**Portable electric concrete mixer with a tilting drum**

**Who and why**
- Small builders and serious home builders who mix mortar and concrete beside the job.
- They shovel into the turning drum, then tip it, still turning, over a barrow.

**Goals and targets**
- Drum volume at least 150 L, for a 100 L batch of wet concrete. Users will overfill it.
- Mouth at least 350 mm across, for a shovel.
- Shovelling edge no higher than 1.25 m while mixing.
- One person tips and rights a full drum with at most 300 N of hand force. The drum stays at several angles without being held.
- Stands steady on level ground when full.
- Passes a 900 mm site gate.
- Net mass at most 60 kg. One person moves it empty over rough ground.

**Power and safety**
- 230 V, 50 Hz, 16 A European socket; at most 800 W, for small generators.
- EN 12151. No restart by itself after a power cut.
- A 12 mm test finger must not reach the drive's pinch points.
- Electrical unit to IP44.

**Environment**
- Outdoors, with rain, grit, cement slurry and hosing down. Rough handling in vans.

**Business**
- 4,000 a year.
- Factory cost at most €200, for a shelf price near €450.
- Delivered partly assembled; the buyer finishes it with hand tools.

**Maker and suppliers**
- We are a building-equipment maker with machining, sheet, tube, welding and paint shops.
- Outside firms offer forging, iron and light-metal casting, plastics, rubber, deep drawing, metal spinning, gear cutting, heat treatment, springs and catalogue drives.

# The design

**A quarter of a tonne on one spindle**

The brief asks for a 100 L batch, but people fill a drum until it spills. I size for 120 L, which at 2,300 kg/m³ weighs 2,700 N. The hand limit gives the second load: 300 N on a wheel of 300 mm radius is 90 N m about the tilt axis.

The drum has a 316 mm inside radius, and its cone narrows to a 390 mm mouth. As a plain cylinder and cone it would hold about 185 L; the slight taper, rounded heel, sloped floor and inner dome leave about 167 L. Mix would cling to the wall at √(9.81/0.316) = 5.6 rad/s, or 53 rpm. I aim near 30 rpm, so that two blades lift it and let it fall.

I carry the drum from its base, on a fixed spindle in a U-shaped cradle. Rollers under the drum would run in slurry. The price is an overhung load. With the drum leaning 40° and the weight acting near the tilt axis, the lever to the spindle's boss is 293 × sin 40° = 188 mm. That gives 510 N m, and 190 MPa in a 30 mm spindle. The drum's own weight, and the mix settling to the low side, add to that. S235 would be close to yield before any jolt, so the spindle is 42CrMo4, hardened to 30 HRC and ground. On the same simple basis, the upper of the two 6206 bearings sees 2,700 × sin 40° × 258/84 = 5.3 kN, about half its catalogue static rating.

The cradle is one 60 × 40 × 2.5 tube in S355. With the drum upright, 1,350 N at each pivot bends it to about 100 MPa beside the boss. Leaning 40° makes that about 120 MPa, plus 25 MPa of shear from twist, well under S355's yield. The weld at the boss's 42 mm hole, which takes most of the tube's width, is still to be worked out.

**Turning the drum while it tips**

From 2,800 rpm I need about 93 to 1. One belt from a 21 mm motor shaft would need a pulley almost 2 m across, so there are two stages. The belt gives about 7 to 1 at its cords, and a bevel pinion of 10 teeth on a ring of 130 gives 13 to 1. The drum turns at about 2,800/91 = 31 rpm.

A motor on the cradle would be simple, but the user would swing its weight and the cord would wind up. I put the pinion shaft on the tilt axis instead, inside a hollow pivot. The motor stays on the stand, and neither belt nor mesh changes as the drum tips.

Even if all 650 W reached the drum, its torque would be 650/3.2 = 200 N m, or about 610 N at the teeth. That is light for module 5.3, so cost decides: both gears are sand cast and their teeth are left as cast. They need 2 mm of backlash. The teeth overlap by 1.6 modules, 8.5 mm, which leaves room for the drum to sag. Shims under the spindle set the mesh.

**Letting go with both hands on the wheel**

A separate locking pin would take one hand off a loaded drum. Here the handwheel itself rocks on a cross bolt. A spring holds its 12 mm lug in one of 24 slots of a fixed plate. The spring pushes with 585 N, 20 mm from the bolt, so about 40 N at the rim frees the lug. The slots are 16 mm wide, to catch the lug as the drum swings by. I estimate 190 N at the rim to tip the fullest drum and 250 N to right it. A wheel of 200 mm radius would need half as much again, and righting would break the limit.

**A stand that fits the gate**

The stand has one foot and two wheels, so it does not rock on uneven ground. The axle is almost under the drive-end upright and the foot under the other, so the weight goes straight down. The lock's torque enters at the foot end and reaches the wide wheel end through the crossbeam, which is therefore a closed tube. The axle is 792 mm long. Under the drum's middle the support reaches 220 mm to each side.

The tilt axis is 944 mm up. At 40° of lean the shovelling edge is at 1.10 m. The low axis helps shovelling and stability, but it leaves little height under the mouth.

**Slurry, rain and fingers**

The drum's two shells clamp a 2 mm rubber gasket, and ten M8 screws pass through both into the ring gear. The welded dome closes the bearing cup toward the mix and braces it to the bowl's heel.

Plastic guards enclose the mesh, 6 mm clear of the drum. The motor, belt and capacitor sit between a glass-filled polyamide end plate, which carries the motor, and a flame-retardant polypropylene cover on sponge. Cooling air enters from below through a duct and leaves by hoods that face the floor. A no-volt release switch prevents a restart after a power cut. The motor's thermal protector must need a reset by hand, or the motor could restart as it cools.

**Making 4,000 a year**

The shells and dome are spun: each needs a mandrel, where drawing would need large dies for every shape. Spinning asks for one wall thickness and generous radii, with holes drilled afterwards. The frame is sawn tube with laser-cut and folded plates, MIG welded and powder coated. Parts needed in larger numbers, such as gussets and blades, are blanked. Bearing bores are finished after welding, because welding pulls them out of true.

Guards, cover, end plate and wheel hubs are moulded, with draft and nearly even walls. The large pulley is die cast, then turned. The motor, switch, belt, bearings, shaft seal and fasteners are bought.

**Order of assembly**

1. Weld the frame, cradle, bowl and handwheel; bore the bearing seats, mask them and coat.
2. Bolt on the leg and axle bracket; fit the wheels.
3. Press the upper bearing into the bowl's cup, slide in the spindle and press in the lower bearing, its circlip and the seal; add ring gear, gasket, blades and upper shell.
4. Fit the pinion shaft in the cradle, then the drum and guards.
5. Slide on the pivot blocks and lower the cradle onto the uprights.
6. Fit the locking plate, spring and handwheel; then drive in the preload screw.
7. Fit the end plate, pulley, motor and belt; tension, wire, close and test.

**Check against the brief**

- Volume: met, about 167 L. Batch: met at the 40° notch, which holds about 125 L; the 55° notch holds only about 90 L.
- Mouth: met, 390 mm. Shovelling edge: met, 1.10 m at 40°.
- Hand force: estimated at 190 and 250 N; to be tested. Holding angles: missed. The lug holds the drum every 15°, but a hard knock on the handwheel can free it.
- Steadiness when full: to be tested.
- Gate: met, about 817 mm at the drum's widest angle.
- Mass: missed. The pieces add up to about 68 kg; the iron ring alone is about 7 kg. At least 8 kg must come off, plus what the handwheel catch and terminal covers add: a lighter upper shell, ring, handwheel and stand have to be worked out, at some cost in wear and stiffness, but the bowl stays at 1.5 mm, because the drum already sags close to its guard. If they fall short, the buyer must say whether 68 kg will do. Rolling it over rough ground is to be tested.
- Power: met only if 650 W is the motor's input. As shaft output, at 75% efficiency, it would draw 870 W, above the 800 W limit; the order must fix the input. Mixing a stiff, overfilled batch is to be tested.
- Restart: met by the switch. EN 12151 and the finger test: to be tested.
- IP44: missed by the housing, whose air ways let a 9 mm ball into the motor's room. The motor is bought to IP44 and the switch to IP54; the terminals of motor, capacitor and switch need their own covers, themselves closed to IP44, and the splash test is still to do.
- Hosing and vans: not shown. A jet is harsher than IP44's splash; seals and housing need a hose test, the packed mixer a drop test.
- Cost: not costed; parts and labour must be added up against €200 before release. Cast teeth, spun shells and stock tube serve it.
- Hand-tool completion: met; eight M8 bolts join leg, axle bracket and cradle to the frame, and split pins hold the wheels.

Three weak spots stay open. The drum empties fully only into a barrow whose rim is 500 mm high or less; the axis must rise, for which the shovelling edge leaves 150 mm, or the buyer must agree. A hard knock on the handwheel can lift the lug for a moment, and a full drum would swing loose. A sprung catch must block the wheel's rocking until a hand on the rim squeezes it; that adds a few parts to the cost. With 120 L I estimate that the drum sags to within 1.5 mm of the long guard's tip; with both mesh shims removed, the teeth would brush it, so the guard needs more room there.

Not yet in the model that follows:

- Handwheel catch: holds up release.
- Terminal covers: hold up release.
- Motor order that names 650 W as input and a thermal protector reset by hand: holds up release.
- More room at the guard: holds up release.
- Higher tilt axis: holds up release unless the buyer accepts the 500 mm barrow limit.
- Lighter upper shell, ring, handwheel and stand: hold up release unless the buyer accepts 68 kg.

design.py (build123d, millimetres) builds the pieces and their assembly, and ends with product, the parts list, where each made piece names the folder of its shop programs. Its other words: bodies: what moves as one, the first standing still; joins: how the copies of a body hold; joints: a tree, each at 0 in the pose drawn; after: joints that move first; holds_by: the pair that keeps a setting, or hand, or load; stops: copies that meet at the end of a range; couples: gears, screws, belts and cables; springs: their two ends; cables: drawn only; order: each copy with the way it comes from, and how far; show: about six seconds of the product at work; slack: loose by nature, but captive; in_place: wound, tied or threaded where it sits; carries: the load of its use; yearly: how many are made in a year; spec: the ratings, loads, sizes and flows of such a product. Part 1 of 3:

FILE: design.py
from math import acos, atan2, copysign, cos, degrees, hypot, pi, radians, sin, tan

from build123d import *


# Stand
AXIS_Z, TILT = 944, 55  # height of the tilt axis; the drum's lean from upright
LEG_X, DRIVE_X = -440, 458  # middles of the uprights
POST_W, POST_D, TUBE_T = 45, 40, 2
BEAM_Z, BEAM_H, BEAM_T = 444, 45, 1.5
STAND_BOLTS = (458, 515)
BRACKET_BOLTS = (AXIS_Z - 85, AXIS_Z - 145)
BEAM_BOLT_X = 403
M6_HOLE, M8_HOLE, SLIP = 6.6, 9, 0.6
AXLE_HOLE, PIVOT_HOLE = 25.5, 42.2  # room for the tube and the pins that are welded into them
WELD_NUT, THIN_NUT = (14, 6.5, 8), (13, 4, 8)  # DIN 929 and ISO 4035, M8: across flats, height, thread
SHEET = 2.5  # also the inner radius of its bends
CHANNEL_W = POST_W + SLIP + 2 * SHEET
LEG_TOP, LEG_D = 533, 43
LEG_BACK = LEG_X - POST_D / 2 - SHEET
FOOT_W, FOOT_L, FOOT_LIP, FOOT_RISE, FOOT_HOLES = 84, 172, 10, 9, 110
ROD_D, ROD_L, ROD_Z, ROD_END = 12, 105, 86, -82
GUSSET_T, GUSSET_IN, GUSSET_OUT, GUSSET_RIBS, RIB_H = 2, 29, 88, (53, 76), 5
SADDLE_Z, SADDLE_TOP, SADDLE_D, SADDLE_ARM, SADDLE_ARM_TOP = 440, 523, 44, 91, 490
SADDLE_BACK = DRIVE_X + POST_D / 2 + SHEET
STRUT_W, STRUT_D, STRUT_ANGLE = 40, 20, 37.5
AXLE_X, AXLE_Z, AXLE_D, AXLE_L = 456, 105, 25, 792
COLLAR_Y, COLLAR_T, WASHER_D, WASHER_T = 306, 4, 48, 3
WHEEL_Y, TYRE_W, HUB_D, HUB_W, HUB_WALL, SPOKES, TREADS = 359, 48, 150, 46, 3, 6, 30
NAVE_D, NAVE_OUT = 32, 20
TYRE_RIB, RIB_W = 2, 2.5  # a ring in the tyre sits in a groove of the hub
NAVE_IN = WHEEL_Y - COLLAR_Y - COLLAR_T - 0.5
PIN_Y, PIN_D = WHEEL_Y + NAVE_OUT + WASHER_T + 2.5, 4

# Drum, measured along its own axis from the tilt axis
DRUM_R, DRUM_T, FLANGE_R, MOUTH_R, LIP_R = 316, 1.5, 346, 195, 6.5
LIP_H, LIP_CURL, CONE_ANGLE = 362, 312, 40
HEEL_R, HEEL_H, HEEL_BEND, FLOOR_R, FLOOR_H = 311, -250, 70, 170, -278
DOME_T, DOME_R, DOME_CAP, VENT_R, VENT_D = 1.2, 270, 10, 90, 4
RING_H, GASKET_T, SQUEEZE = 46, 2, 0.3
SHELL_H = RING_H + DRUM_T + GASKET_T - SQUEEZE
WAIST_R, WAIST_SCREWS, DRUM_TURN = 335, 10, 9
BLADE_TOP_H, BLADE_LOW_H, BLADE_TWIST, BLADE_TAB, BLADE_T = 283, -145, -36, 28, 4
TAB_TIPS, TAB_WIDTHS, TAB_GAPS = (16, 28), (30, 56), (0.95, 2.2)  # top and low; a flat tab bears on the round wall with its edges, the low one also on a washer
SEAL_D = 24
RING_TEETH, PINION_TEETH, RING_IN, PRESSURE_ANGLE, BACKLASH = 130, 10, 324, 25, 2
RING_OUT, TOOTH_END = 348, 344  # a web closes the outer end of the gaps
MODULE = 2 * FLANGE_R / RING_TEETH  # cast bevel teeth, at their outer end
PITCH_R, ADDENDUM, DEDENDUM = MODULE * PINION_TEETH / 2, 0.8 * MODULE, 1.25 * MODULE
TOOTH_TURN, WAIST_THREAD, WAIST_DRILL = 180 / RING_TEETH, 11.5, 13.5  # the waist holes end in the ring's back, above the roots of the teeth
CUP_D, CUP_BORE, CUP_H, CUP_L = 70, 54, -290, 136
DRUM_BEARING = (30, 62, 16)  # 6206-2RS
DRUM_BEARINGS_H = (-266, -182)
SPINDLE_H, SHIMS, SHIM_T = -343, 2, 1  # shims under the spindle set the mesh
CUP_SEAT, CUP_MOUTH, CUP_RELIEF = 61.97, 62.03, 62.6  # N7 for the bearings, H8 for the seal, and clear between the seats

# Cradle and pivots
CRADLE_X, CRADLE_H, CRADLE_R, CRADLE_W, CRADLE_D, CRADLE_T = 375, -320, 120, 60, 40, 2.5
CRADLE_TOP, DRAIN_X, DRAIN_D = 8, 80, 6  # its ends are notched round the pivots
PIVOT_D, JOURNAL_D, SHOULDER_D, SLEEVE_D, SLEEVE_L = 42, 41.6, 45, 50, 66
SLEEVE_OUT, OIL_D, OIL_Z = 6, 4, 36  # the sleeve stands out of its bracket and is welded on that side only, clear of the upright
POST_TOP = AXIS_Z - SLEEVE_D / 2  # the sleeves lie on the uprights
PIVOT_X = CRADLE_X - CRADLE_D / 2 - 3
BOSS_H, BOSS_L = -353, 60
BRACKET_T, BRACKET_W, BRACKET_L, BRACKET_HOLES = 4, 104, 165, 74
UNIT_X, LOCK_X = DRIVE_X + POST_D / 2 + BRACKET_T, LEG_X - POST_D / 2 - BRACKET_T
PIVOT_GROOVE, PIVOT_GROOVE_W = 39.5, 1.85  # DIN 471 ring, 42
DRIVE_PLAY, LOCK_PLAY = 0.3, 1.5  # the drive end locates the cradle, the lock end floats
DRIVE_PIVOT_END, TILT_PIVOT_END = UNIT_X + SLEEVE_OUT + 6, LOCK_X - 56
SHAFT_BEARING = (15, 35, 11)  # 6202-2RS
SHAFT_SEAT, SHAFT_SLIP, PIVOT_SEAT = 15.005, 14.97, 35.01  # k5, the ends, and H7
SHAFT_BEARINGS_X = (PIVOT_X + 6, UNIT_X - 12)
BORE_GROOVE, BORE_GROOVE_W, SHAFT_PLAY = 37, 1.6, 0.15  # DIN 472 ring, 35, on each side of the pulley's bearing
PINION_FACE, PINION_END, PINION_PIN_X, PINION_HUB = TOOTH_END - 3, PIVOT_X + 3, 348, 28
SHAFT_X, SHAFT_END, SHAFT_COLLAR = RING_IN + 1, UNIT_X + 44.5, 18
KEY_X, KEY_L, KEY_W, KEY_FLOOR, KEY_ROOF = SHAFT_END - 16, 28, 5, 4.5, 9.8  # DIN 6885 key for a 15 shaft

# Handwheel and tilt lock
HANDWHEEL_R, RIM_D, SPOKE_W, SPOKE_T = 300, 22, 45, 5
LOCK_D, LOCK_R, LOCK_SLOTS, LUG_W, SLOT_W = 244, 108, 24, 12, 16  # the lug has time to drop into a slot as the drum swings by
CROSS_X, CROSS_V, FORK_GAP = LOCK_X - 36, 10, 2.3
FORK_X, FORK_W = TILT_PIVOT_END - FORK_GAP - BRACKET_T, PIVOT_D + 0.4 + 2 * BRACKET_T
HANDWHEEL_X = FORK_X - SPOKE_T / 2
POCKET_V, POCKET_D, SEAT_D, PRELOAD_L = -10, 18, 16, 35  # the preload screw squeezes the spring once the wheel is on
SPRING_D, SPRING_WIRE, SPRING_FREE, SPRING_L = 17, 3.2, 57.5, 46
SEAT_X = FORK_X - SPOKE_T - WELD_NUT[1] - THIN_NUT[1] - 1 + PRELOAD_L
POCKET_L = SEAT_X + BRACKET_T + SPRING_L - TILT_PIVOT_END

# Motor unit: x across, y up from the tilt axis, z outward from the pivot bracket
WALL, DRAFT, COVER_DRAFT = 3, 1.5, 5
RIM = [(137, -314, 60), (137, -120, 350), (99, 60, 62), (0, 106, 130)]  # corners and their radii
FLANKS = [(123, -293, 28), (116, -70, 60), (93, 36, 24), (52, 72, 24), (0, 78, 200)]
TRAY_H, STEP_Z = 16, 33
TRAY_T, TRAY_WALL, SKIRT_PLAY, FOAM_T, FOAM_SQUEEZE = 3.5, 2.7, 1.2, 3, 1
SKIRT_Z = TRAY_T + FOAM_T - FOAM_SQUEEZE
NOSE = [(140, -120), (140, 110), (95, 204, 45), (54, 228, 30)]  # plan of the front
KNEE_Y, SLOPE, NOSE_BLEND = -74, 40, 10
CHIN_Y, CHIN_Z, NOTCH_W, NOTCH_SLOPE, CHIN_BLEND = -205, 238, 92, 27, 6
SHOULDER_PANELS = [  # outline from the front, depth
    ([(24, 44), (24, -100), (46, -100), (46, 44)], 4),
    ([(64, 30), (64, -62), (92, -66), (80, 18)], 9),
    ([(56, -90), (56, -96), (135, -96), (135, -90)], 5),
    ([(56, -105), (56, -114), (135, -114), (135, -105)], 5),
    ([(68, -125), (68, -147), (135, -147), (135, -125)], 14),
    ([(56, -158), (56, -170), (135, -170), (135, -158)], 5),
]
MIDDLE_PANELS = [([(46, 57), (46, 50), (12, 50), (0, 38)], 4), ([(7, 10), (13, -4), (13, -70)], 2), ([(46, -108), (46, -172)], 2)]
COVER_SCREWS = [(s * x, y) for s in (1, -1) for x, y in ((108.5, -30), (127.5, -190), (70, -304.5))]
SWITCH_Y, SWITCH_Z, SWITCH_SCREWS, SWITCH_SINK = -128, 85, 78, 1.5
GLAND_X, GLAND_Z = -68, 142
MOTOR_Y, MOTOR_D, MOTOR_L, MOTOR_SHAFT, MOTOR_PCD, FAN_L = -142, 124, 120, 21, 96, 18  # a 610 belt, on its rib tips round the large pulley
PLATE_Z, PLATE_SLOTS, PLATE_TRAVEL = 32, (156, 64), 6
JACK_Y, JACK_Z, JACK_L, JACK_TAB_Y, JACK_TAB_W = -242, 19, 30, -260, 60  # the screw that holds the belt taut
COWL_L = MOTOR_L + FAN_L + 3
DUCT_R, DUCT_Z, DUCT_WALL, EYE_R, LID_T = 59, PLATE_Z + SHEET + COWL_L + 1.5, 1.5, 44, 2
INLET_SLOTS, INLET_SLOT = 3, (36, 18)
OUTLET_X, OUTLET_Y, OUTLET_DEPTH, OUTLET_SLOTS, OUTLET_SLOT, VANE = 63, -230, 28, 5, (10, 44), 1.6
CAPACITOR_AT = (42, -234)
PULLEY_D, PULLEY_Z, PULLEY_W, PULLEY_HUB, PULLEY_WEB, BELT_W, BELT_T = 160, 20, 14, 26, 3.5, 11.7, 3.3  # the rim runs clear of the cover at both ends of its float

# Gear guards
GUARD_R, GUARD_TOP, GUARD_GAP, LONG_GUARD, SHORT_GUARD = 375, 24, 0.2, -218, 116
SEAM_RIB = 5
GUARD_T, GUARD_EDGE, SPACER_D, BEAD = 4, -71, 10, 4.5  # the last is room for the pivot's weld
HOOD_R, HOOD_X = 36, CRADLE_X + CRADLE_D / 2 + GUARD_T
GUARD_PLAY = 6  # to the turning drum
GATE_FLAT = 1  # under the floor, where the mould's gate is trimmed off
RIVET_NUT_D, RIVET_NUT_HEAD, RIVET_NUT_L = 9, 11, 14  # M6, countersunk
GUARD_SCREWS = [(y, z) for y in (-15, 15) for z in (-38, -58)]

MIN, CENTRE = Align.MIN, Align.CENTER
UP, DOWN = (CENTRE, CENTRE, MIN), (CENTRE, CENTRE, Align.MAX)
FLIP = Rot(180, 0, 0)


def polar(r, angle):
    return Vector(r * cos(radians(angle)), r * sin(radians(angle)))


def at(origin, z, x=None):
    return Location(Plane(origin, x_dir=x, z_dir=z))


def rounded(corners):
    """A face through corners (x, y) or (x, y, radius)."""
    with BuildSketch() as face:
        points = [c[:2] for c in corners]
        clockwise = sum(a[0] * b[1] - a[1] * b[0] for a, b in zip(points, points[1:] + points[:1])) < 0
        Polygon(*(points[::-1] if clockwise else points), align=None)
        for x, y, *radius in corners:
            if radius:
                fillet(face.vertices().sort_by_distance((x, y, 0))[0], radius[0])
    return face.face()


def mirrored(corners):
    return corners + [(-x, *rest) for x, *rest in corners[::-1] if x]


def grown(face, by):
    return Face(face.outer_wire().offset_2d(by, Kind.INTERSECTION)) if by else face


def formed_line(corners):
    """A line through corners (x, y, radius)."""
    with BuildLine() as line:
        FilletPolyline(*[c[:2] for c in corners], radius=[c[2] for c in corners[1:-1]])
    return line.wire()


def strip(corners, thickness):
    """The section of a formed sheet that lies to the left of that line (to the right, if thickness is negative)."""
    return Face(formed_line(corners).offset_2d(abs(thickness), side=Side.LEFT if thickness > 0 else Side.RIGHT))


def channel(width, depth, t):
    """A bent U whose back lies on y = 0 and whose flanges point to -y."""
    return strip([(width / 2, -depth), (width / 2, 0, 2 * t), (-width / 2, 0, 2 * t), (-width / 2, -depth)], t)


def revolved(section):
    """A face or a list of (r, z) corners, turned about z."""
    with BuildPart() as part:
        with BuildSketch(Plane.XZ):
            add(section if isinstance(section, Face) else rounded(section))
        revolve(axis=Axis.Z)
    return part.part


def prism(face, plane, length, taper=0):
    with BuildPart() as part:
        with BuildSketch(plane):
            add(face)
        extrude(amount=length, taper=taper)
    return part.part


def box_section(w, h, t):
    with BuildSketch() as section:
        RectangleRounded(w, h, 2 * t)
        RectangleRounded(w - 2 * t, h - 2 * t, t, mode=Mode.SUBTRACT)
    return section.face()


def ring(outer, bore, length):
    with BuildPart() as part:
        with BuildSketch():
            Circle(outer / 2)
            Circle(bore / 2, mode=Mode.SUBTRACT)
        extrude(amount=length)
    return part.part


# ---- Stand

BEAM_X, BEAM_L = LEG_X + POST_D / 2, DRIVE_X - LEG_X - POST_D
POST_HOLES = [z - BEAM_Z for z in STAND_BOLTS + BRACKET_BOLTS]


def make_beam():
    """Its side welds lie flush in the grooves that the uprights' round corners leave"""
    with BuildPart() as beam:
        add(prism(box_section(POST_W, BEAM_H, BEAM_T), Plane.YZ, BEAM_L))
        with Locations(at((BEAM_BOLT_X - BEAM_X, 0, STAND_BOLTS[0] - BEAM_Z - BEAM_H / 2), (0, 1, 0))):
            Hole(M8_HOLE / 2)
    return beam.part


def make_upright():
    with BuildPart() as post:
        add(prism(box_section(POST_D, POST_W, TUBE_T), Plane.XY, POST_TOP - BEAM_Z))
        with Locations(*[at((0, 0, z), (0, 1, 0)) for z in POST_HOLES]):
            Hole(M8_HOLE / 2)
    return post.part


def gusset_section(start, end):
    ribs = [(x + dx, h, r) for x in GUSSET_RIBS for dx, h, r in ((-9, 0, 6), (0, RIB_H + 1, 5), (9, 0, 6))]
    return strip([(start, 0), *ribs, (end, 0)], GUSSET_T)


def make_gusset():
    """The corner that it braces is at the origin; the ribs cross the diagonal, x."""
    with BuildPart() as gusset:
        with BuildSketch(Plane.XZ):
            add(gusset_section(GUSSET_IN, GUSSET_OUT))
        extrude(amount=GUSSET_OUT, both=True)
        with BuildSketch():
            Polygon((0, 0), (100, -100), (100, 100), align=None)
        extrude(amount=20, both=True, mode=Mode.INTERSECT)
    return gusset.part


def make_leg():
    with BuildPart() as leg:
        add(prism(channel(CHANNEL_W, LEG_D, SHEET), Plane.XY, LEG_TOP - SHEET))
        with Locations(*[at((0, LEG_BACK - LEG_X, z - SHEET), (1, 0, 0)) for z in STAND_BOLTS]):
            Hole(M8_HOLE / 2)
    return leg.part


def make_foot():
    edge, tip = FOOT_W / 2, FOOT_W / 2 + FOOT_LIP
    with BuildPart() as foot:
        with BuildSketch(Plane.XZ):
            add(strip([(-tip, FOOT_RISE), (-edge, 0, 2 * SHEET), (edge, 0, 2 * SHEET), (tip, FOOT_RISE)], SHEET))
        extrude(amount=FOOT_L / 2, both=True)
        with GridLocations(0, FOOT_HOLES, 1, 2):
            Hole(M8_HOLE / 2)
    return foot.part


def make_foot_rod():
    with BuildPart() as rod:
        Cylinder(ROD_D / 2, ROD_L, align=UP)
        chamfer(rod.edges().filter_by(GeomType.CIRCLE), 0.5)
    return rod.part


def make_saddle():
    """Its back is on y = 0. The beam's bolt bears on the bottom of the L-shaped slots."""
    top, arm = SADDLE_TOP - SADDLE_Z, SADDLE_ARM_TOP - SADDLE_Z
    bolt, low, high = BEAM_BOLT_X - SADDLE_BACK, STAND_BOLTS[0] - SADDLE_Z, STAND_BOLTS[1] - SADDLE_Z
    with BuildPart() as saddle:
        add(prism(channel(CHANNEL_W, SADDLE_ARM, SHEET), Plane.XY, top))
        with BuildSketch(Plane.YZ):
            add(rounded([(1, 0), (1, top), (-SADDLE_D, top, 3), (-SADDLE_D, arm, 3), (-SADDLE_ARM, arm, 3), (-SADDLE_ARM, 0, 3)]))
            with Locations((DRIVE_X - SADDLE_BACK, high)):
                Circle(M8_HOLE / 2, mode=Mode.SUBTRACT)
            with Locations((bolt, low + 9)):
                SlotCenterToCenter(18, M8_HOLE, rotation=90, mode=Mode.SUBTRACT)
            with Locations((bolt + 9, low + 18)):
                SlotCenterToCenter(18, M8_HOLE, mode=Mode.SUBTRACT)
        extrude(amount=CHANNEL_W, both=True, mode=Mode.INTERSECT)
    return saddle.part


STRUT_REACH = COLLAR_Y - CHANNEL_W / 2
STRUT_L = STRUT_REACH / sin(radians(STRUT_ANGLE))
STRUT_AXLE = Vector(0, cos(radians(STRUT_ANGLE)), sin(radians(STRUT_ANGLE)))  # the axle's direction, seen from the strut
STRUT_HOLE = STRUT_AXLE.cross(Vector(1, 0, 0)) * (AXLE_HOLE - AXLE_D) / 2  # the axle bears on the top of its hole


def make_strut():
    """Along z from the axle to the saddle; both ends are cut square to the axle."""
    with BuildPart() as strut:
        add(prism(box_section(STRUT_W, STRUT_D, BEAM_T), Plane.XY.offset(-STRUT_D), STRUT_L + 2 * STRUT_D))
        split(bisect_by=Plane((0, 0, 0), z_dir=STRUT_AXLE))
        split(bisect_by=Plane((0, 0, STRUT_L), z_dir=-STRUT_AXLE))
        with Locations(at(STRUT_HOLE, -STRUT_AXLE)):
            Hole(AXLE_HOLE / 2, 60)
    return strut.part


def make_axle():
    with BuildPart() as axle:
        with Locations((0, 0, -AXLE_L / 2)):
            add(ring(AXLE_D, AXLE_D - 2 * SHEET, AXLE_L))
        with Locations(*[at((0, 0, z), (1, 0, 0)) for z in (-PIN_Y, PIN_Y)]):
            Hole(PIN_D / 2 + 0.1)
    return axle.part


def spoke_ridge(inset):
    """One hollow spoke of the wheel, along x."""
    with BuildPart() as ridge:
        for r, half_width, height in ((NAVE_D / 2 - 3, 3.8, 13), (HUB_D / 2, 13, 17)):
            with BuildSketch(Plane.YZ.offset(r)):
                Ellipse(height - inset, half_width - inset, rotation=90)
        loft()
    return ridge.part


def make_wheel_hub():
    """Parted at z = 0; the spokes are hollow ridges in the web, to each side in turn."""
    r, half, nave, bore, web = HUB_D / 2, HUB_W / 2, NAVE_D / 2, AXLE_D / 2 + 0.3, HUB_WALL / 2
    ridge = spoke_ridge(0) & revolved([(nave - 1, 0), (r - 2.5, 0), (r - 2.5, half), (nave - 1, half)])
    hollow = spoke_ridge(2.4) & revolved([(nave + 0.7, 0), (r - 3.7, 0), (r - 4.1, half), (nave + 1.1, half)])
    with BuildPart() as hub:
        add(revolved([(r - TYRE_RIB, -RIB_W / 2), (r - TYRE_RIB, RIB_W / 2), (r, RIB_W), (r - 0.4, half), (r - 3, half), (r - 3.5, web), (nave + 0.5, web), (nave, NAVE_OUT), (bore + 0.25, NAVE_OUT), (bore, 0),
                      (bore + 0.5, -NAVE_IN), (nave - 0.2, -NAVE_IN), (nave + 0.5, -web), (r - 3.5, -web), (r - 3, -half), (r - 0.4, -half), (r, -RIB_W)]))
        for side in (Location(), Rot(180, 0, 180 / SPOKES)):
            with PolarLocations(0, SPOKES):
                add(side * Pos(0, 0, -1) * ridge)
                add(side * Pos(0, 0, -web - 0.3) * hollow, mode=Mode.SUBTRACT)
    return hub.part


def make_tyre():
    """Stretched over the hub, with a bead round each side wall; the tread grooves of the two sides are staggered."""
    bore, half = HUB_D / 2 - 1.5, TYRE_W / 2
    bead = [(bore + 3, half - 0.5), (bore + 5, half + 1.2, 1.5), (bore + 7, half)]
    side_wall = [(bore - TYRE_RIB, RIB_W / 2), (bore, RIB_W), (bore, half - 1), *bead, (AXLE_Z - 1, half, 6)]
    with BuildPart() as tyre:
        add(revolved([*[(r, -z, *radius) for r, z, *radius in side_wall], (AXLE_Z, 0, 80), *side_wall[::-1]]))
        for side, start in ((1, 0), (-1, 180 / TREADS)):
            with BuildSketch(Plane.XY.offset(2 * side)):
                with PolarLocations(AXLE_Z + 1, TREADS, start):
                    SlotOverall(14, 5)
            extrude(amount=half * side, taper=-1, mode=Mode.SUBTRACT)
    return tyre.part


# ---- Drum

LIP_START = Vector(MOUTH_R + LIP_R, LIP_H) - polar(LIP_R, CONE_ANGLE)
CONE_RATE = tan(radians(CONE_ANGLE))
KNEE_H = LIP_START.Y - (DRUM_R - LIP_START.X) / CONE_RATE
SHELL_LINE = [(FLANGE_R, SHELL_H), (DRUM_R, SHELL_H, 6.5), (DRUM_R, KNEE_H, 35), (LIP_START.X, LIP_START.Y)]
BOWL_LINE = [(FLANGE_R, RING_H + DRUM_T), (DRUM_R, RING_H + DRUM_T, 6.5), (HEEL_R, HEEL_H, HEEL_BEND), (FLOOR_R, FLOOR_H, 60), (CUP_D / 2 + 0.1, FLOOR_H)]
DOME_TOP = CUP_H + CUP_L
DOME_EDGE = formed_line(BOWL_LINE).intersect(Axis((DOME_R, 0, 0), (0, 1, 0))).vertex()
DOME_LINE = [(0, DOME_TOP), (CUP_D / 2 + 0.15, DOME_TOP, 2.5), (CUP_D / 2 + 0.15, DOME_TOP - DOME_CAP, 4), (DOME_R, DOME_EDGE.Y)]
WAIST_HOLES = [polar(WAIST_R, k * 360 / WAIST_SCREWS) for k in range(WAIST_SCREWS)]
# Each blade's two screws: a point inside the drum's wall, and the way out through it.
BLADE_TOP = Vector(DRUM_R - (BLADE_TOP_H - KNEE_H) * CONE_RATE, 0, BLADE_TOP_H), Vector(1, 0, CONE_RATE).normalized()
BOWL_RATE = (DRUM_R - HEEL_R) / (RING_H + DRUM_T - HEEL_H)

BLADE_LOW = polar(HEEL_R + (BLADE_LOW_H - HEEL_H) * BOWL_RATE, BLADE_TWIST) + (0, 0, BLADE_LOW_H), (polar(1, BLADE_TWIST) - (0, 0, BOWL_RATE)).normalized()
TOP_SEATS, LOW_SEATS = ([Rot(0, 0, a) * at(*seat) for a in (0, 180)] for seat in (BLADE_TOP, BLADE_LOW))


def pierced(section, seats):
    with BuildPart() as shell:
        add(revolved(section))
        with Locations(*[Pos(p.X, p.Y, RING_H + 3) for p in WAIST_HOLES], *seats):
            Cylinder(M8_HOLE / 2, 10, mode=Mode.SUBTRACT)
    return shell.part

def make_upper_shell():
    """Its lip is rolled outward, until the cut edge lies hidden against the cone."""
    with BuildSketch() as section:
        with BuildLine():
            CenterArc((MOUTH_R + LIP_R, LIP_H), LIP_R - DRUM_T / 2, 180 + CONE_ANGLE, -LIP_CURL)
        trace(line_width=DRUM_T)
        add(strip(SHELL_LINE, -DRUM_T))
    return pierced(section.face(), TOP_SEATS)


def make_bowl():
    with BuildPart() as bowl:
        add(pierced(strip(BOWL_LINE, DRUM_T), LOW_SEATS))
        with Locations((VENT_R, 0, FLOOR_H)):  # vents the room under the dome until it is welded and coated
            Cylinder(VENT_D / 2, 10, mode=Mode.SUBTRACT)
    return bowl.part


def make_dome():
    """Its cap centres the bearing cup and shuts the mix out; welded all round, it braces the cup to the bowl's stiff heel"""
    return revolved(strip(DOME_LINE, DOME_T))


def make_waist_gasket(thickness=GASKET_T):
    with BuildPart() as gasket:
        add(ring(2 * FLANGE_R, 2 * RING_IN - 4, thickness))
        with Locations(*WAIST_HOLES):
            Hole(M8_HOLE / 2)
    return gasket.part


def make_sealing_washer():
    return ring(SEAL_D, 8, GASKET_T)


def make_blade():
    """A windowed plate on a chord of the drum, with a tab folded to the wall at each end."""
    seats = [(p - n * (gap + BLADE_T), n) for (p, n), gap in zip((BLADE_TOP, BLADE_LOW), TAB_GAPS)]
    top, low = [p + Vector(0, 0, 1).cross(n).normalized() * BLADE_TAB for p, n in seats]
    along = (top - low).normalized()
    face = Plane(low, x_dir=along, z_dir=polar(1, BLADE_TWIST / 2).cross(along))
    roots, length = [], (top - low).length
    with BuildPart() as blade:
        for (screw, out), tip, width in zip(seats, TAB_TIPS, TAB_WIDTHS):
            hinge = face.z_dir.cross(out).normalized()
            tab = hinge.cross(out)
            corner = screw + tab * ((low - screw).dot(face.z_dir) / tab.dot(face.z_dir))
            fold = Plane(corner, x_dir=(screw - corner).normalized(), z_dir=out.cross(screw - corner))
            root = corner - hinge.cross(face.z_dir) * 16
            with BuildSketch(fold):
                add(strip([tuple(fold.to_local_coords(root))[:2], (0, 0, BLADE_T), ((screw - corner).length + tip, 0)], -BLADE_T))
            extrude(amount=width / 2, both=True)
            with Locations(at(screw, out)):
                Cylinder(M8_HOLE / 2, 10, mode=Mode.SUBTRACT)
            roots += sorted(tuple(face.to_local_coords(root + hinge * s))[:2] for s in (-width / 2, width / 2))
        with BuildSketch(face):
            tip_in, tip_out, heel_out, heel_in = roots
            add(rounded([heel_out, heel_in, tip_in, tip_out, (length - 10, 45, 8), (length - 90, 105, 15), (150, 115, 15), (-25, 50, 8)]))
            add(rounded([(length - 85, 42, 5), (length - 108, 82, 5), (270, 86, 5), (270, 40, 5)]), mode=Mode.SUBTRACT)
            add(rounded([(245, 40, 5), (245, 87, 5), (155, 90, 5), (70, 56, 5), (70, 38, 5)]), mode=Mode.SUBTRACT)
        extrude(amount=-BLADE_T)
    return blade.part


def toward_apex(face, x0, x1):
    """The bevel tooth form: a section drawn at the ring's outer radius, shrinking toward the drum's middle."""
    return Solid.make_loft([Plane.YZ.offset(x) * face.outer_wire().scale(x / FLANGE_R, about=(0, 0, 0)) for x in (x0, x1)], ruled=True)


def make_ring_gear(tapped=True):
    tip, slope = PITCH_R - ADDENDUM, tan(radians(PRESSURE_ANGLE))
    half, web = pi * MODULE / 4 + BACKLASH / 4, tip + 3
    gap = rounded(mirrored([(half + (ADDENDUM + 1) * slope, tip - 1), (half - DEDENDUM * slope, PITCH_R + DEDENDUM, 1)]))
    with BuildPart() as gear:
        add(revolved([(RING_IN, RING_H), (RING_OUT - 1, RING_H), (RING_OUT - 1.5, tip), (RING_IN + 0.6, tip * RING_IN / FLANGE_R)]))
        with PolarLocations(0, RING_TEETH, TOOTH_TURN):
            add(toward_apex(gap, RING_IN - 2, RING_OUT + 2), mode=Mode.SUBTRACT)
        add(revolved([(TOOTH_END - 0.9, RING_H), (RING_OUT, RING_H), (RING_OUT - 0.6, web), (TOOTH_END - 0.2, web)]))
        if tapped:
            with Locations(*[at(p + (0, 0, RING_H), (0, 0, -1)) for p in WAIST_HOLES]):
                add(tapped_hole(8, 6.8, WAIST_THREAD, WAIST_DRILL), mode=Mode.SUBTRACT)
    return gear.part


def pinion_section():
    base = PITCH_R * cos(radians(PRESSURE_ANGLE))
    involute = lambda r: degrees(tan(acos(base / r)) - acos(base / r))
    half = 90 / PINION_TEETH - degrees(BACKLASH / 4 / PITCH_R) + involute(PITCH_R)
    radii = [base + 0.4 + k * (PITCH_R + ADDENDUM - base - 0.4) / 4 for k in range(5)]
    root, foot = PITCH_R - DEDENDUM, half + 3
    with BuildSketch() as section:
        with BuildLine():
            for a in (90 + k * 360 / PINION_TEETH for k in range(PINION_TEETH)):
                rise, fall = ([polar(r, a + side * (half - involute(r))) for r in radii] for side in (-1, 1))
                Line(polar(root, a - foot), rise[0])
                Spline(*rise)
                RadiusArc(rise[-1], fall[-1], -radii[-1])
                Spline(*fall)
                Line(fall[0], polar(root, a + foot))
                RadiusArc(polar(root, a + foot), polar(root, a + 360 / PINION_TEETH - foot), -root)
        make_face()
        fillet(section.vertices().filter_by(lambda v: hypot(v.X, v.Y) < root + 0.1), 2.2)
    return section.face()


def make_pinion(bored=True):
    with BuildPart() as pinion:
        add(toward_apex(pinion_section(), SHAFT_X, PINION_FACE))
        with BuildSketch(Plane.YZ.offset(PINION_FACE)):
            Circle(PINION_HUB / 2 + 0.5)
        extrude(amount=PINION_END - PINION_FACE, taper=2)
        fillet(pinion.edges().filter_by(GeomType.CIRCLE).filter_by(lambda e: e.is_closed).sort_by(Axis.X)[0], 2)
        if bored:
            with Locations(at((FLANGE_R, 0, 0), (1, 0, 0))):
                Hole(SHAFT_BEARING[0] / 2)
            with Locations(at((PINION_PIN_X, 0, 0), (0, 1, 0))):
                Hole(2.5)
    return pinion.part


# ---- Turned pieces: (r, z) round the section

CUP_SHOULDER = DRUM_BEARINGS_H[1] + DRUM_BEARING[2]
CUP_GROOVE = (DRUM_BEARINGS_H[0] - 2.15, DRUM_BEARINGS_H[0], 65)  # DIN 472 ring, 62
CUP_CHAMFER = 2
CUP_CLEAR = (DRUM_BEARINGS_H[0] + DRUM_BEARING[2] + 1, DRUM_BEARINGS_H[1] - 1)
SPINDLE_COLLAR, SPINDLE_SEAT, SPINDLE_FOOT, SPINDLE_TIP, TIP_L = 35, 29.99, 29.95, 29, 6  # the seats are g6: the standing rings slide on
BOSS_DRILL, RUN_OUT = 29.5, 5  # below the reamed bore
BOSS_FLOOR = SPINDLE_H - SHIMS * SHIM_T
SEAT_DEPTH = SHAFT_BEARING[2]
SEAT_FLOORS = (SHAFT_BEARINGS_X[0] + SEAT_DEPTH, SHAFT_BEARINGS_X[1])
BORE_GROOVES = (SHAFT_BEARINGS_X[1] - SHAFT_PLAY - BORE_GROOVE_W, SHAFT_BEARINGS_X[1] + SEAT_DEPTH + SHAFT_PLAY)


def make_bearing_cup():
    """Its seats are bored after welding, true to the bowl's flange"""
    r, seat, mouth, clear, (low, high, groove), (start, end) = CUP_D / 2, CUP_SEAT / 2, CUP_MOUTH / 2, CUP_RELIEF / 2, CUP_GROOVE, CUP_CLEAR
    return revolved([(r, CUP_H), (r, DOME_TOP - CUP_CHAMFER), (r - CUP_CHAMFER, DOME_TOP), (CUP_BORE / 2, DOME_TOP), (CUP_BORE / 2, CUP_SHOULDER), (seat, CUP_SHOULDER),
                     (seat, end), (clear, end - 1), (clear, start + 1), (seat, start), (seat, high),
                     (groove / 2, high), (groove / 2, low), (mouth, low), (mouth, CUP_H + 1), (mouth + 0.5, CUP_H)])


def make_spindle():
    """It stands still in the boss and carries both drum bearings"""
    r, collar, foot, tip = SPINDLE_SEAT / 2, SPINDLE_COLLAR / 2, SPINDLE_FOOT / 2, SPINDLE_TIP / 2
    low, high = DRUM_BEARINGS_H[0] + DRUM_BEARING[2], DRUM_BEARINGS_H[1]
    with BuildPart() as spindle:
        add(revolved([(0, SPINDLE_H), (tip, SPINDLE_H), (tip, SPINDLE_H + TIP_L), (foot, SPINDLE_H + TIP_L + 1), (foot, CUP_H), (r, CUP_H), (r, low), (collar, low), (collar, high), (r, high),
                      (r, CUP_SHOULDER - 1), (r - 1, CUP_SHOULDER), (0, CUP_SHOULDER)]))
        add(tapped_hole(12, 10.2, 27, 34).moved(Pos(0, 0, SPINDLE_H)), mode=Mode.SUBTRACT)
    return spindle.part


def tapped_hole(d, core, thread, depth):
    return revolved([(0, 0), (d / 2, 0), (d / 2, thread), (core / 2, thread), (core / 2, depth), (0, depth + 0.18 * core)])


def make_spindle_boss():
    r, bore, top = PIVOT_D / 2, DRUM_BEARING[0] / 2, BOSS_H + BOSS_L
    return revolved([(6.5, BOSS_H), (r - 1, BOSS_H), (r, BOSS_H + 1), (r, top), (bore + 0.5, top), (bore, top - 0.5),
                     (bore, BOSS_FLOOR + RUN_OUT), (BOSS_DRILL / 2, BOSS_FLOOR + RUN_OUT), (BOSS_DRILL / 2, BOSS_FLOOR), (6.5, BOSS_FLOOR)])


def pivot_outline(sleeve_end, end, play):
    """The outside of a pivot, from the cradle's inner side to its tip; z is the distance from the drum's middle."""
    leg, sleeve, groove = CRADLE_X + CRADLE_D / 2, sleeve_end - SLEEVE_L - play, sleeve_end + play
    r, journal = PIVOT_D / 2, JOURNAL_D / 2
    return [(r - 1, PIVOT_X), (r, PIVOT_X + 1), (r, leg), (SHOULDER_D / 2, leg), (SHOULDER_D / 2, sleeve), (journal, sleeve), (journal, groove), (PIVOT_GROOVE / 2, groove),
            (PIVOT_GROOVE / 2, groove + PIVOT_GROOVE_W), (journal, groove + PIVOT_GROOVE_W), (journal, end - 1), (journal - 1, end)]


def make_drive_pivot():
    """One bore, finished after welding, takes both shaft bearings: the pulley's lies between two circlips, the pinion's floats"""
    seat, end = PIVOT_SEAT / 2, DRIVE_PIVOT_END
    with BuildPart() as pivot:
        add(revolved(pivot_outline(UNIT_X + SLEEVE_OUT, end, DRIVE_PLAY) + [(seat + 0.5, end), (seat, end - 1), (seat, PIVOT_X + 1), (seat + 0.5, PIVOT_X)]))
        with Locations(*[(0, 0, x) for x in BORE_GROOVES]):
            Cylinder(BORE_GROOVE / 2, BORE_GROOVE_W, align=UP, mode=Mode.SUBTRACT)
    return pivot.part


def make_tilt_pivot():
    end = -TILT_PIVOT_END
    with BuildPart() as pivot:
        add(revolved(pivot_outline(SLEEVE_OUT - LOCK_X, end, LOCK_PLAY) + [(0, end), (0, PIVOT_X)]))
        with Locations(at((0, CROSS_V, -CROSS_X), (1, 0, 0))):
            Hole(5.1)
        with Locations((0, POCKET_V, end)):
            Hole(POCKET_D / 2, POCKET_L)
    return pivot.part


def make_sleeve():
    with BuildPart() as sleeve:
        add(ring(SLEEVE_D, PIVOT_D, SLEEVE_L))
        chamfer(sleeve.edges().filter_by(GeomType.CIRCLE).group_by(SortBy.RADIUS)[0], 0.5)
        with Locations(at((0, SLEEVE_D / 2, OIL_Z), (0, 1, 0))):  # oil hole
            Hole(OIL_D / 2, SLEEVE_D / 2)
    return sleeve.part


def make_pinion_shaft():
    r, seat, collar, (low, high) = SHAFT_SLIP / 2, SHAFT_SEAT / 2, SHAFT_COLLAR / 2, SEAT_FLOORS
    with BuildPart() as shaft:
        add(revolved([(0, SHAFT_X), (r - 0.5, SHAFT_X), (r, SHAFT_X + 0.5), (r, low - SEAT_DEPTH), (seat, low - SEAT_DEPTH), (seat, low), (collar, low),
                      (collar, high), (seat, high), (seat, high + SEAT_DEPTH), (r, high + SEAT_DEPTH), (r, SHAFT_END - 0.5), (r - 0.5, SHAFT_END), (0, SHAFT_END)]))
        with BuildSketch(Plane((KEY_FLOOR, 0, KEY_X), x_dir=(0, 0, 1), z_dir=(1, 0, 0))):
            SlotOverall(KEY_L, KEY_W)
        extrude(amount=KEY_W, mode=Mode.SUBTRACT)
        add(tapped_hole(6, 5, 15, 19).moved(at((0, 0, SHAFT_END), (0, 0, -1))), mode=Mode.SUBTRACT)
        with Locations(at((0, 0, PINION_PIN_X), (0, 1, 0))):
            Hole(2.5)
    return shaft.part


# ---- Cradle, pivot brackets and tilt lock

def make_cradle():
    """One rectangular tube bent to a U"""
    with BuildPart() as cradle:
        with BuildLine(Plane.XZ):
            FilletPolyline((CRADLE_X, CRADLE_TOP), (CRADLE_X, CRADLE_H), (-CRADLE_X, CRADLE_H), (-CRADLE_X, CRADLE_TOP), radius=CRADLE_R)
        with BuildSketch(Plane.XY.offset(CRADLE_TOP)):
            with Locations((CRADLE_X, 0)):
                add(box_section(CRADLE_D, CRADLE_W, CRADLE_T))
        sweep()
        with Locations(at((0, 0, 0), (1, 0, 0)), Pos(0, 0, CRADLE_H)):
            Hole(PIVOT_HOLE / 2)
        with Locations(*[at((CRADLE_X + CRADLE_D / 2, y, z), (1, 0, 0)) for y, z in GUARD_SCREWS]):
            CounterSinkHole(RIVET_NUT_D / 2, RIVET_NUT_HEAD / 2, 5, 90)
        with Locations(at((DRAIN_X, 0, CRADLE_H - CRADLE_D / 2), (0, 0, -1))):
            Hole(DRAIN_D / 2, 5)
    return cradle.part


BRACKET_GRID = [(x * BRACKET_HOLES / 2, y * BRACKET_HOLES / 2) for x in (1, -1) for y in (1, -1)]


def make_pivot_bracket():
    """A plate round the sleeve, whose tail is folded about the upright"""
    width, head, fold = POST_W + SLIP + 2 * BRACKET_T, BRACKET_W / 2, BRACKET_W / 2 + 10
    neck = width / 2 - 2 * BRACKET_T
    with BuildPart() as bracket:
        with BuildSketch():
            add(rounded(mirrored([(head, head, 10), (head, -head, 10), (neck, -head, 4), (neck, -fold)])))
            Circle(SLEEVE_D / 2 + 0.1, mode=Mode.SUBTRACT)
            with Locations(*BRACKET_GRID):
                Circle(M8_HOLE / 2, mode=Mode.SUBTRACT)
        extrude(amount=-BRACKET_T)
        add(prism(channel(width, POST_D + BRACKET_T, BRACKET_T), Plane.XZ.offset(fold), BRACKET_L - fold))
        with Locations(*[at((0, z - AXIS_Z, -BRACKET_T - POST_D / 2), (1, 0, 0)) for z in BRACKET_BOLTS]):
            Hole(M8_HOLE / 2)
    return bracket.part


def make_lock_plate():
    with BuildPart() as plate:
        with BuildSketch():
            Circle(LOCK_D / 2)
            Circle(SLEEVE_D / 2 + BEAD + 1, mode=Mode.SUBTRACT)
            with Locations(*BRACKET_GRID[::3]):
                Circle(M8_HOLE / 2, mode=Mode.SUBTRACT)
            with PolarLocations(LOCK_R, LOCK_SLOTS, 180 - TILT):
                RectangleRounded(12, SLOT_W, 2, mode=Mode.SUBTRACT)
        extrude(amount=BRACKET_T)
    return plate.part


def make_fork():
    """Two cheeks on the cross bolt, and the locking lug; its back, on z = 0, is welded to the spoke along its whole length"""
    t, bolt, plate = BRACKET_T, FORK_X - CROSS_X, FORK_X - LOCK_X + BRACKET_T
    neck, first, last, lug = FORK_W / 2 - 2 * t, -26, 36, LOCK_R + t / 2
    with BuildPart() as fork:
        add(prism(channel(FORK_W, 15 - bolt, t), Plane.XZ.offset(-first), first - last))
        with Locations(at((0, CROSS_V, bolt), (1, 0, 0))):
            Hole(5.15)
        with Locations((0, POCKET_V, 0)):
            Hole(M8_HOLE / 2)
        with BuildSketch(Plane.YZ):
            add(strip([(lug, plate - t), (lug, 0, 2 * t), (last, 0)], t))
        extrude(amount=neck, both=True)
        with BuildSketch(Plane.XZ.offset(-lug)):
            with Locations(*[(x * (LUG_W / 2 + 10), plate - 5) for x in (1, -1)]):
                Rectangle(20, 10)
        extrude(amount=t, mode=Mode.SUBTRACT)
    return fork.part


SPOKE_L = round(2 * ((HANDWHEEL_R - RIM_D / 2) ** 2 - (SPOKE_W / 2) ** 2) ** 0.5, 1)


def make_spoke():
    with BuildPart() as spoke:
        Box(SPOKE_W, SPOKE_L, SPOKE_T)
        with Locations((0, POCKET_V, 0)):
            Hole(M8_HOLE / 2)
    return spoke.part


def make_spring_seat():
    with BuildPart() as seat:
        Cylinder(SEAT_D / 2, BRACKET_T, align=UP)
    return seat.part


def make_handwheel_rim():
    """Rolled from tube; its butt weld is left off"""
    with BuildPart() as rim:
        Torus(HANDWHEEL_R, RIM_D / 2)
        Torus(HANDWHEEL_R, RIM_D / 2 - TUBE_T, mode=Mode.SUBTRACT)
    return rim.part


# ---- Gear guards, in the cradle's frame; each leaves its mould along x

def guard_band(inset):
    return revolved(grown(rounded([(200, -130), (GUARD_R + 4, -130), (GUARD_R, GUARD_TOP - 11, 8), (320, GUARD_TOP + 13), (200, GUARD_TOP + 13)]), -inset))


def guard_body(end, inset):
    s = copysign(1, end)
    outline = rounded([(-60 * s, 70), (-60 * s, -104), (end + s * (280 - abs(end)) / 20, -104 + abs(end) / 4.5, 10), (end + s * (280 - abs(end)) / 20, 70)])
    panel = rounded([(48 * s, -12), (end - 26 * s, -16), (end - 26 * s, -120), (48 * s, -120)])
    with BuildPart() as body:
        add(guard_band(inset))
        add(prism(grown(panel, inset), Plane.YZ.offset(290), 100, -2) - guard_band(inset).moved(Pos(-4, 0, 0)), mode=Mode.SUBTRACT)
        with BuildSketch(Plane.YZ.offset(HOOD_X - inset)):
            with Locations((0, -60)):
                SlotCenterToCenter(120, 2 * (HOOD_R - inset), rotation=90)
        extrude(amount=-70, taper=-1)
        add(prism(grown(outline, -inset), Plane.YZ.offset(220), 200, 4), mode=Mode.INTERSECT)
    return body.part


def guard_clearance():
    """What the drum and its ring gear sweep."""
    bowl, gear, teeth = DRUM_R + DRUM_T + GUARD_PLAY, RING_OUT + GUARD_PLAY, PITCH_R - ADDENDUM - GUARD_PLAY
    return revolved([(0, -200), (bowl, -200), (bowl, teeth - 1.5), (gear, teeth - 0.5), (gear, 200), (0, 200)])


def guard_exit():
    """The way out for the cradle's tube; the floor runs on between the tube and the bowl"""
    half = CRADLE_W / 2 + 0.7
    return prism(rounded(mirrored([(half, GUARD_EDGE), (half, -150)])), Plane.YZ.offset(CRADLE_X - CRADLE_D / 2 - 1), 100, -0.6)


def guard(end):
    with BuildPart() as shell:
        add(guard_body(end, 0))
        with BuildSketch(Plane.YZ.offset(HOOD_X)):  # a rib along the seam
            with Locations((0, HOOD_R)):
                RectangleRounded(2 * GUARD_T, 2 * SEAM_RIB, 1.5)
        extrude(amount=-70, taper=-0.6)
        add([guard_body(end, GUARD_T), guard_clearance(), guard_exit()], mode=Mode.SUBTRACT)
        with BuildSketch(Plane.YZ.offset(HOOD_X)):
            Circle(SHOULDER_D / 2 + BEAD)
            with Locations(*GUARD_SCREWS):
                Circle(SPACER_D / 2 + 0.2)
        extrude(amount=-GUARD_T, mode=Mode.SUBTRACT)
        split(bisect_by=Plane((0, copysign(GUARD_GAP, end), 0), z_dir=(0, end, 0)))
        lowest = shell.vertices().sort_by(Axis.Z)[0].center()
        split(bisect_by=Plane(lowest + (0, 0, GATE_FLAT), z_dir=(-tan(radians(DRAFT)), 0, 1)))
    return shell.part


def make_long_guard():
    return guard(LONG_GUARD)


def make_short_guard():
    return guard(SHORT_GUARD)

# ---- Motor unit

PLATE_SCREWS = [(x * PLATE_SLOTS[0] / 2, MOTOR_Y + y * PLATE_SLOTS[1] / 2) for x in (1, -1) for y in (1, -1)]
MOTOR_SCREWS = [(x * MOTOR_PCD / 2, MOTOR_Y + y * MOTOR_PCD / 2) for x, y in ((1, 0), (0, 1), (-1, 0), (0, -1))]  # clear of the belt
LEAN = tan(radians(COVER_DRAFT))

FLANK_WAY = (Vector(FLANKS[1][:2]) - Vector(FLANKS[0][:2])).normalized()
SWITCH_PLANE = Plane(
    (-FLANKS[0][0] - (SWITCH_Y - FLANKS[0][1]) * FLANK_WAY.X / FLANK_WAY.Y + (SWITCH_Z - STEP_Z) * LEAN, SWITCH_Y, SWITCH_Z),
    x_dir=(LEAN * FLANK_WAY.Y, LEAN * FLANK_WAY.X, 1), z_dir=(-FLANK_WAY.Y, -FLANK_WAY.X, LEAN)).offset(-SWITCH_SINK)
NOTCH_TOP, NOTCH_WAY = Vector(CHIN_Y - 11.5, CHIN_Z - 6), -polar(1, NOTCH_SLOPE)  # the back of the notch, from the side
DUCT_END = FLANKS[0][1] + WALL + (DUCT_Z + LID_T - STEP_Z) * LEAN  # where the duct meets the underside
INLET_PLANE = Plane((0, DUCT_END + 2, DUCT_Z + LID_T + 0.5 + INLET_SLOT[1] / 2), x_dir=(1, 0, 0), z_dir=(0, -1, 0))
OUTLETS = [(x, OUTLET_Y) for x in (OUTLET_X, -OUTLET_X)]
SWITCH_WALL, SWITCH_WINDOW = 2.7, (56, 40)
GLAND_PLANE = Plane((GLAND_X, FLANKS[0][1] + (GLAND_Z - STEP_Z) * LEAN, GLAND_Z), x_dir=(1, 0, 0), z_dir=(0, -1, LEAN))


def rim_outline(inset):
    return grown(rounded(mirrored(RIM)), -inset)


def outlet_hoods():
    """Cooling air leaves through two hoods whose mouths face the floor"""
    long, wide = OUTLET_SLOT[1] / 2, OUTLET_SLOTS * (OUTLET_SLOT[0] + VANE) / 2 + 2
    side = rounded([(0.5 - long, 0), (3.5 - long, -OUTLET_DEPTH), (long + 2, -OUTLET_DEPTH, 3), (long + 2.5, 0)])
    front = rounded(mirrored([(wide, 1), (wide - 0.5, -OUTLET_DEPTH - 1)]))
    hood = prism(side, Plane.YZ.offset(-wide - 1), 2 * wide + 2) & prism(front, Plane.XZ.offset(-2 * long), 4 * long)
    return [Pos(*place) * hood for place in OUTLETS]


def make_end_plate():
    """A ribbed tray whose wall laps the cover's skirt. Behind the outlets, a wall and the motor plate stop what splashes in"""
    roof, first = OUTLET_Y + OUTLET_SLOT[1] / 2 + 2, PLATE_SCREWS[0][1]
    hoods = outlet_hoods()
    with BuildPart() as tray:
        add(prism(rim_outline(WALL - SKIRT_PLAY - TRAY_WALL), Plane.XY.offset(TRAY_H), -TRAY_H, 1))
        fillet(tray.faces().sort_by(Axis.Z)[0].edges(), 4)
        add(prism(rim_outline(WALL - SKIRT_PLAY), Plane.XY.offset(TRAY_H), TRAY_T - TRAY_H, 1), mode=Mode.SUBTRACT)
        add(hoods)
        low = [(x, (roof + y) / 2, 2.4, y - roof) for x, y in ((78, 35), (20, -40))] + [(0, y, 170, 2.4) for y in (-60, first, -174)]
        tall = [(0, roof, 190, 2.6), (78, (first + roof) / 2, 2.8, first - roof), (5, (JACK_Y + roof) / 2 + 1, 2.6, roof - JACK_Y - 2), (0, JACK_Y + 1.9, 16, 4)]
        for ribs, high in ((low, 8), (tall, PLATE_Z - WALL - 2)):
            for x, y, wide, long in ribs:
                with BuildSketch(Plane.XY.offset(WALL)):
                    with Locations(*{(x, y), (-x, y)}):
                        Rectangle(wide, long)
                extrude(amount=high, taper=0.6)
        with Locations(*PLATE_SCREWS):
            Cone(5.9, 5.4, PLATE_Z, align=UP)
            with Locations((0, 0, WALL)):
                Cone(1.95, 2.25, PLATE_Z - WALL, align=UP, mode=Mode.SUBTRACT)
        with Locations(*COVER_SCREWS):  # collars limit the gasket's squeeze
            Cone(3.9, 3.8, SKIRT_Z, align=UP)
            Cone(2.5, 2.55, SKIRT_Z, align=UP, mode=Mode.SUBTRACT)
        with BuildSketch():
            Circle(SLEEVE_D / 2 + BEAD + 1)
            with Locations(*BRACKET_GRID):
                Circle(M8_HOLE / 2)
        extrude(amount=TRAY_T, taper=-1, mode=Mode.SUBTRACT)
        with BuildSketch(Plane.XY.offset(TRAY_T)):
            with Locations(*OUTLETS):
                with GridLocations(OUTLET_SLOT[0] + VANE, 0, OUTLET_SLOTS, 1):
                    Rectangle(*OUTLET_SLOT)
        extrude(amount=2.5 - OUTLET_DEPTH - TRAY_T, taper=0.6, mode=Mode.SUBTRACT)
    return tray.part


def make_cover_gasket():
    """Sponge under the edge of the cover's skirt; its gap, at the bottom, is the drain"""
    with BuildPart() as gasket:
        with BuildSketch():
            add(rim_outline(2.2))
            add(rim_outline(17.5), mode=Mode.SUBTRACT)
            with Locations(*COVER_SCREWS):
                Circle(4, mode=Mode.SUBTRACT)
            with Locations((0, RIM[0][1])):
                Rectangle(10, 50, mode=Mode.SUBTRACT)
        extrude(amount=FOAM_T)
    return gasket.part


def flanks(inset):
    return prism(grown(rounded(mirrored(FLANKS)), 10 * LEAN - inset), Plane.XY.offset(STEP_Z - 10), CHIN_Z, COVER_DRAFT)


def creases(part):
    """The sharp edges of a cover body, but for those that lie in its skirt."""
    def sharp(edge):
        a, b = (face.normal_at(edge @ 0.5) for face in part.faces() if edge in face.edges())
        return a.get_angle(b) > 3 and (edge @ 0.5).Z > STEP_Z
    return part.edges().filter_by(sharp)


def nose(inset, sink=0):
    """The front: upright over the motor, sloping back over the pulley."""
    with BuildPart() as front:
        with BuildSketch(Plane.XZ.offset(-KNEE_Y)) as plan:
            with Locations((0, -sink)):
                add(grown(rounded(mirrored(NOSE)), -inset))
        extrude(plan.sketch, 260)
        extrude(plan.sketch, 220, dir=(0, cos(radians(SLOPE)), -sin(radians(SLOPE))))
    return front.part


def chin(inset):
    """The block under the motor, with stepped ramps at its sides and a notch in the middle."""
    side = lambda drop: rounded([(CHIN_Y + 60 - drop, 0), (CHIN_Y + 60 - drop, CHIN_Z - 70), (CHIN_Y - drop, CHIN_Z - 10), (CHIN_Y - 2 - drop, CHIN_Z), (-330, CHIN_Z), (-330, 0)])
    plan = rounded(mirrored([(140, 0), (140, CHIN_Z - 30), (74, CHIN_Z + 0.5)]))
    with BuildPart() as block:
        add(prism(grown(side(0), -inset), Plane.YZ.offset(-135), 270))
        add(prism(grown(plan, -inset), Plane.XZ, 340), mode=Mode.INTERSECT)
        add(flanks(inset), mode=Mode.INTERSECT)
        fillet(creases(block.part), CHIN_BLEND - inset)
        for drop, width in ((7, 9), (14, 4.5)):
            above = rounded([(CHIN_Y + 90 - drop, CHIN_Z - 100), (CHIN_Y - 30 - drop, CHIN_Z + 20), (0, CHIN_Z + 20)])
            add(prism(grown(above, inset), Plane.YZ.offset(-140), 280) - flanks(inset + width), mode=Mode.SUBTRACT)
    return block.part


def cover_body(inset):
    with BuildPart() as body:
        add(nose(inset))
        add(flanks(inset), mode=Mode.INTERSECT)
        fillet(creases(body.part), NOSE_BLEND - inset)
        panels = [([(s * x, y) for x, y in corners], depth) for corners, depth in SHOULDER_PANELS for s in (1, -1)]
        panels += [(mirrored(half), depth) for half, depth in MIDDLE_PANELS]
        for corners, depth in panels:
            top = max(y for x, y in corners)
            start = 150 - max(top - KNEE_Y, 0) * tan(radians(SLOPE))
            add(prism(grown(rounded(corners), inset - 0.6), Plane.XY.offset(start), 240 - start, -1) - nose(inset, depth), mode=Mode.SUBTRACT)
        add(chin(inset))
        notch = rounded([(CHIN_Y - 11, CHIN_Z + 10), tuple(NOTCH_TOP)[:2], tuple(NOTCH_TOP + NOTCH_WAY * 90)[:2], (-310, CHIN_Z + 10)])
        sides = prism(rounded(mirrored([(NOTCH_W / 2 - 3 + inset, -150), (NOTCH_W / 2 - 3 + inset, -320)])), Plane.XY.offset(CHIN_Z - 70), 90, -3)
        add(prism(grown(notch, inset), Plane.YZ.offset(-60), 120) & sides, mode=Mode.SUBTRACT)
    return body.part


def switch_recess():
    outline = rounded([(-48, -39), (46, -36), (65, -15), (65, 15), (46, 36), (-48, 39)])
    return prism(outline, SWITCH_PLANE, 2 * SWITCH_SINK, -45)


def switch_holes():
    with BuildPart() as holes:
        with BuildSketch(SWITCH_PLANE.offset(-SWITCH_WALL)):
            RectangleRounded(*SWITCH_WINDOW, 3)
            with GridLocations(SWITCH_SCREWS, 0, 2, 1):
                Circle(2.25)
        extrude(amount=SWITCH_WALL, taper=-8)
    return holes.part


def inlet():
    """Cooling air enters through slots in the underside, behind the notch"""
    with BuildPart() as slots:
        with BuildSketch(INLET_PLANE):
            with GridLocations(INLET_SLOT[0] + WALL, 0, INLET_SLOTS, 1):
                RectangleRounded(*INLET_SLOT, 2)
        extrude(amount=10, taper=-1)
    return slots.part


def duct_outline(r, end):
    with BuildSketch() as outline:
        with Locations((0, MOTOR_Y)):
            Circle(r)
            Rectangle(2 * r, MOTOR_Y - end, align=(CENTRE, Align.MAX))
    return outline.face()


def duct():
    """A rib that, with its lid, leads that air to the eye of the motor's fan cowl"""
    edge = Plane.XY.offset(DUCT_Z + LID_T)
    return prism(duct_outline(DUCT_R + DUCT_WALL, -310), edge, 60, -1) - prism(duct_outline(DUCT_R, -320), edge, 60, 1)


def make_duct_lid():
    with BuildPart() as lid:
        with BuildSketch():
            add(duct_outline(DUCT_R + DUCT_WALL + 1, DUCT_END + 0.2))
            with Locations((0, MOTOR_Y)):
                Circle(EYE_R, mode=Mode.SUBTRACT)
        extrude(amount=LID_T)
    return lid.part


def cover_vent():
    """It opens into the duct below the fan's eye, so that rain runs off through the inlet."""
    return prism(rounded(mirrored([(23, CHIN_Y + 15, 2), (23, CHIN_Y + 10, 2)])), Plane.XY.offset(NOSE[-1][1] - WALL - 0.5), WALL + 0.5, -1)
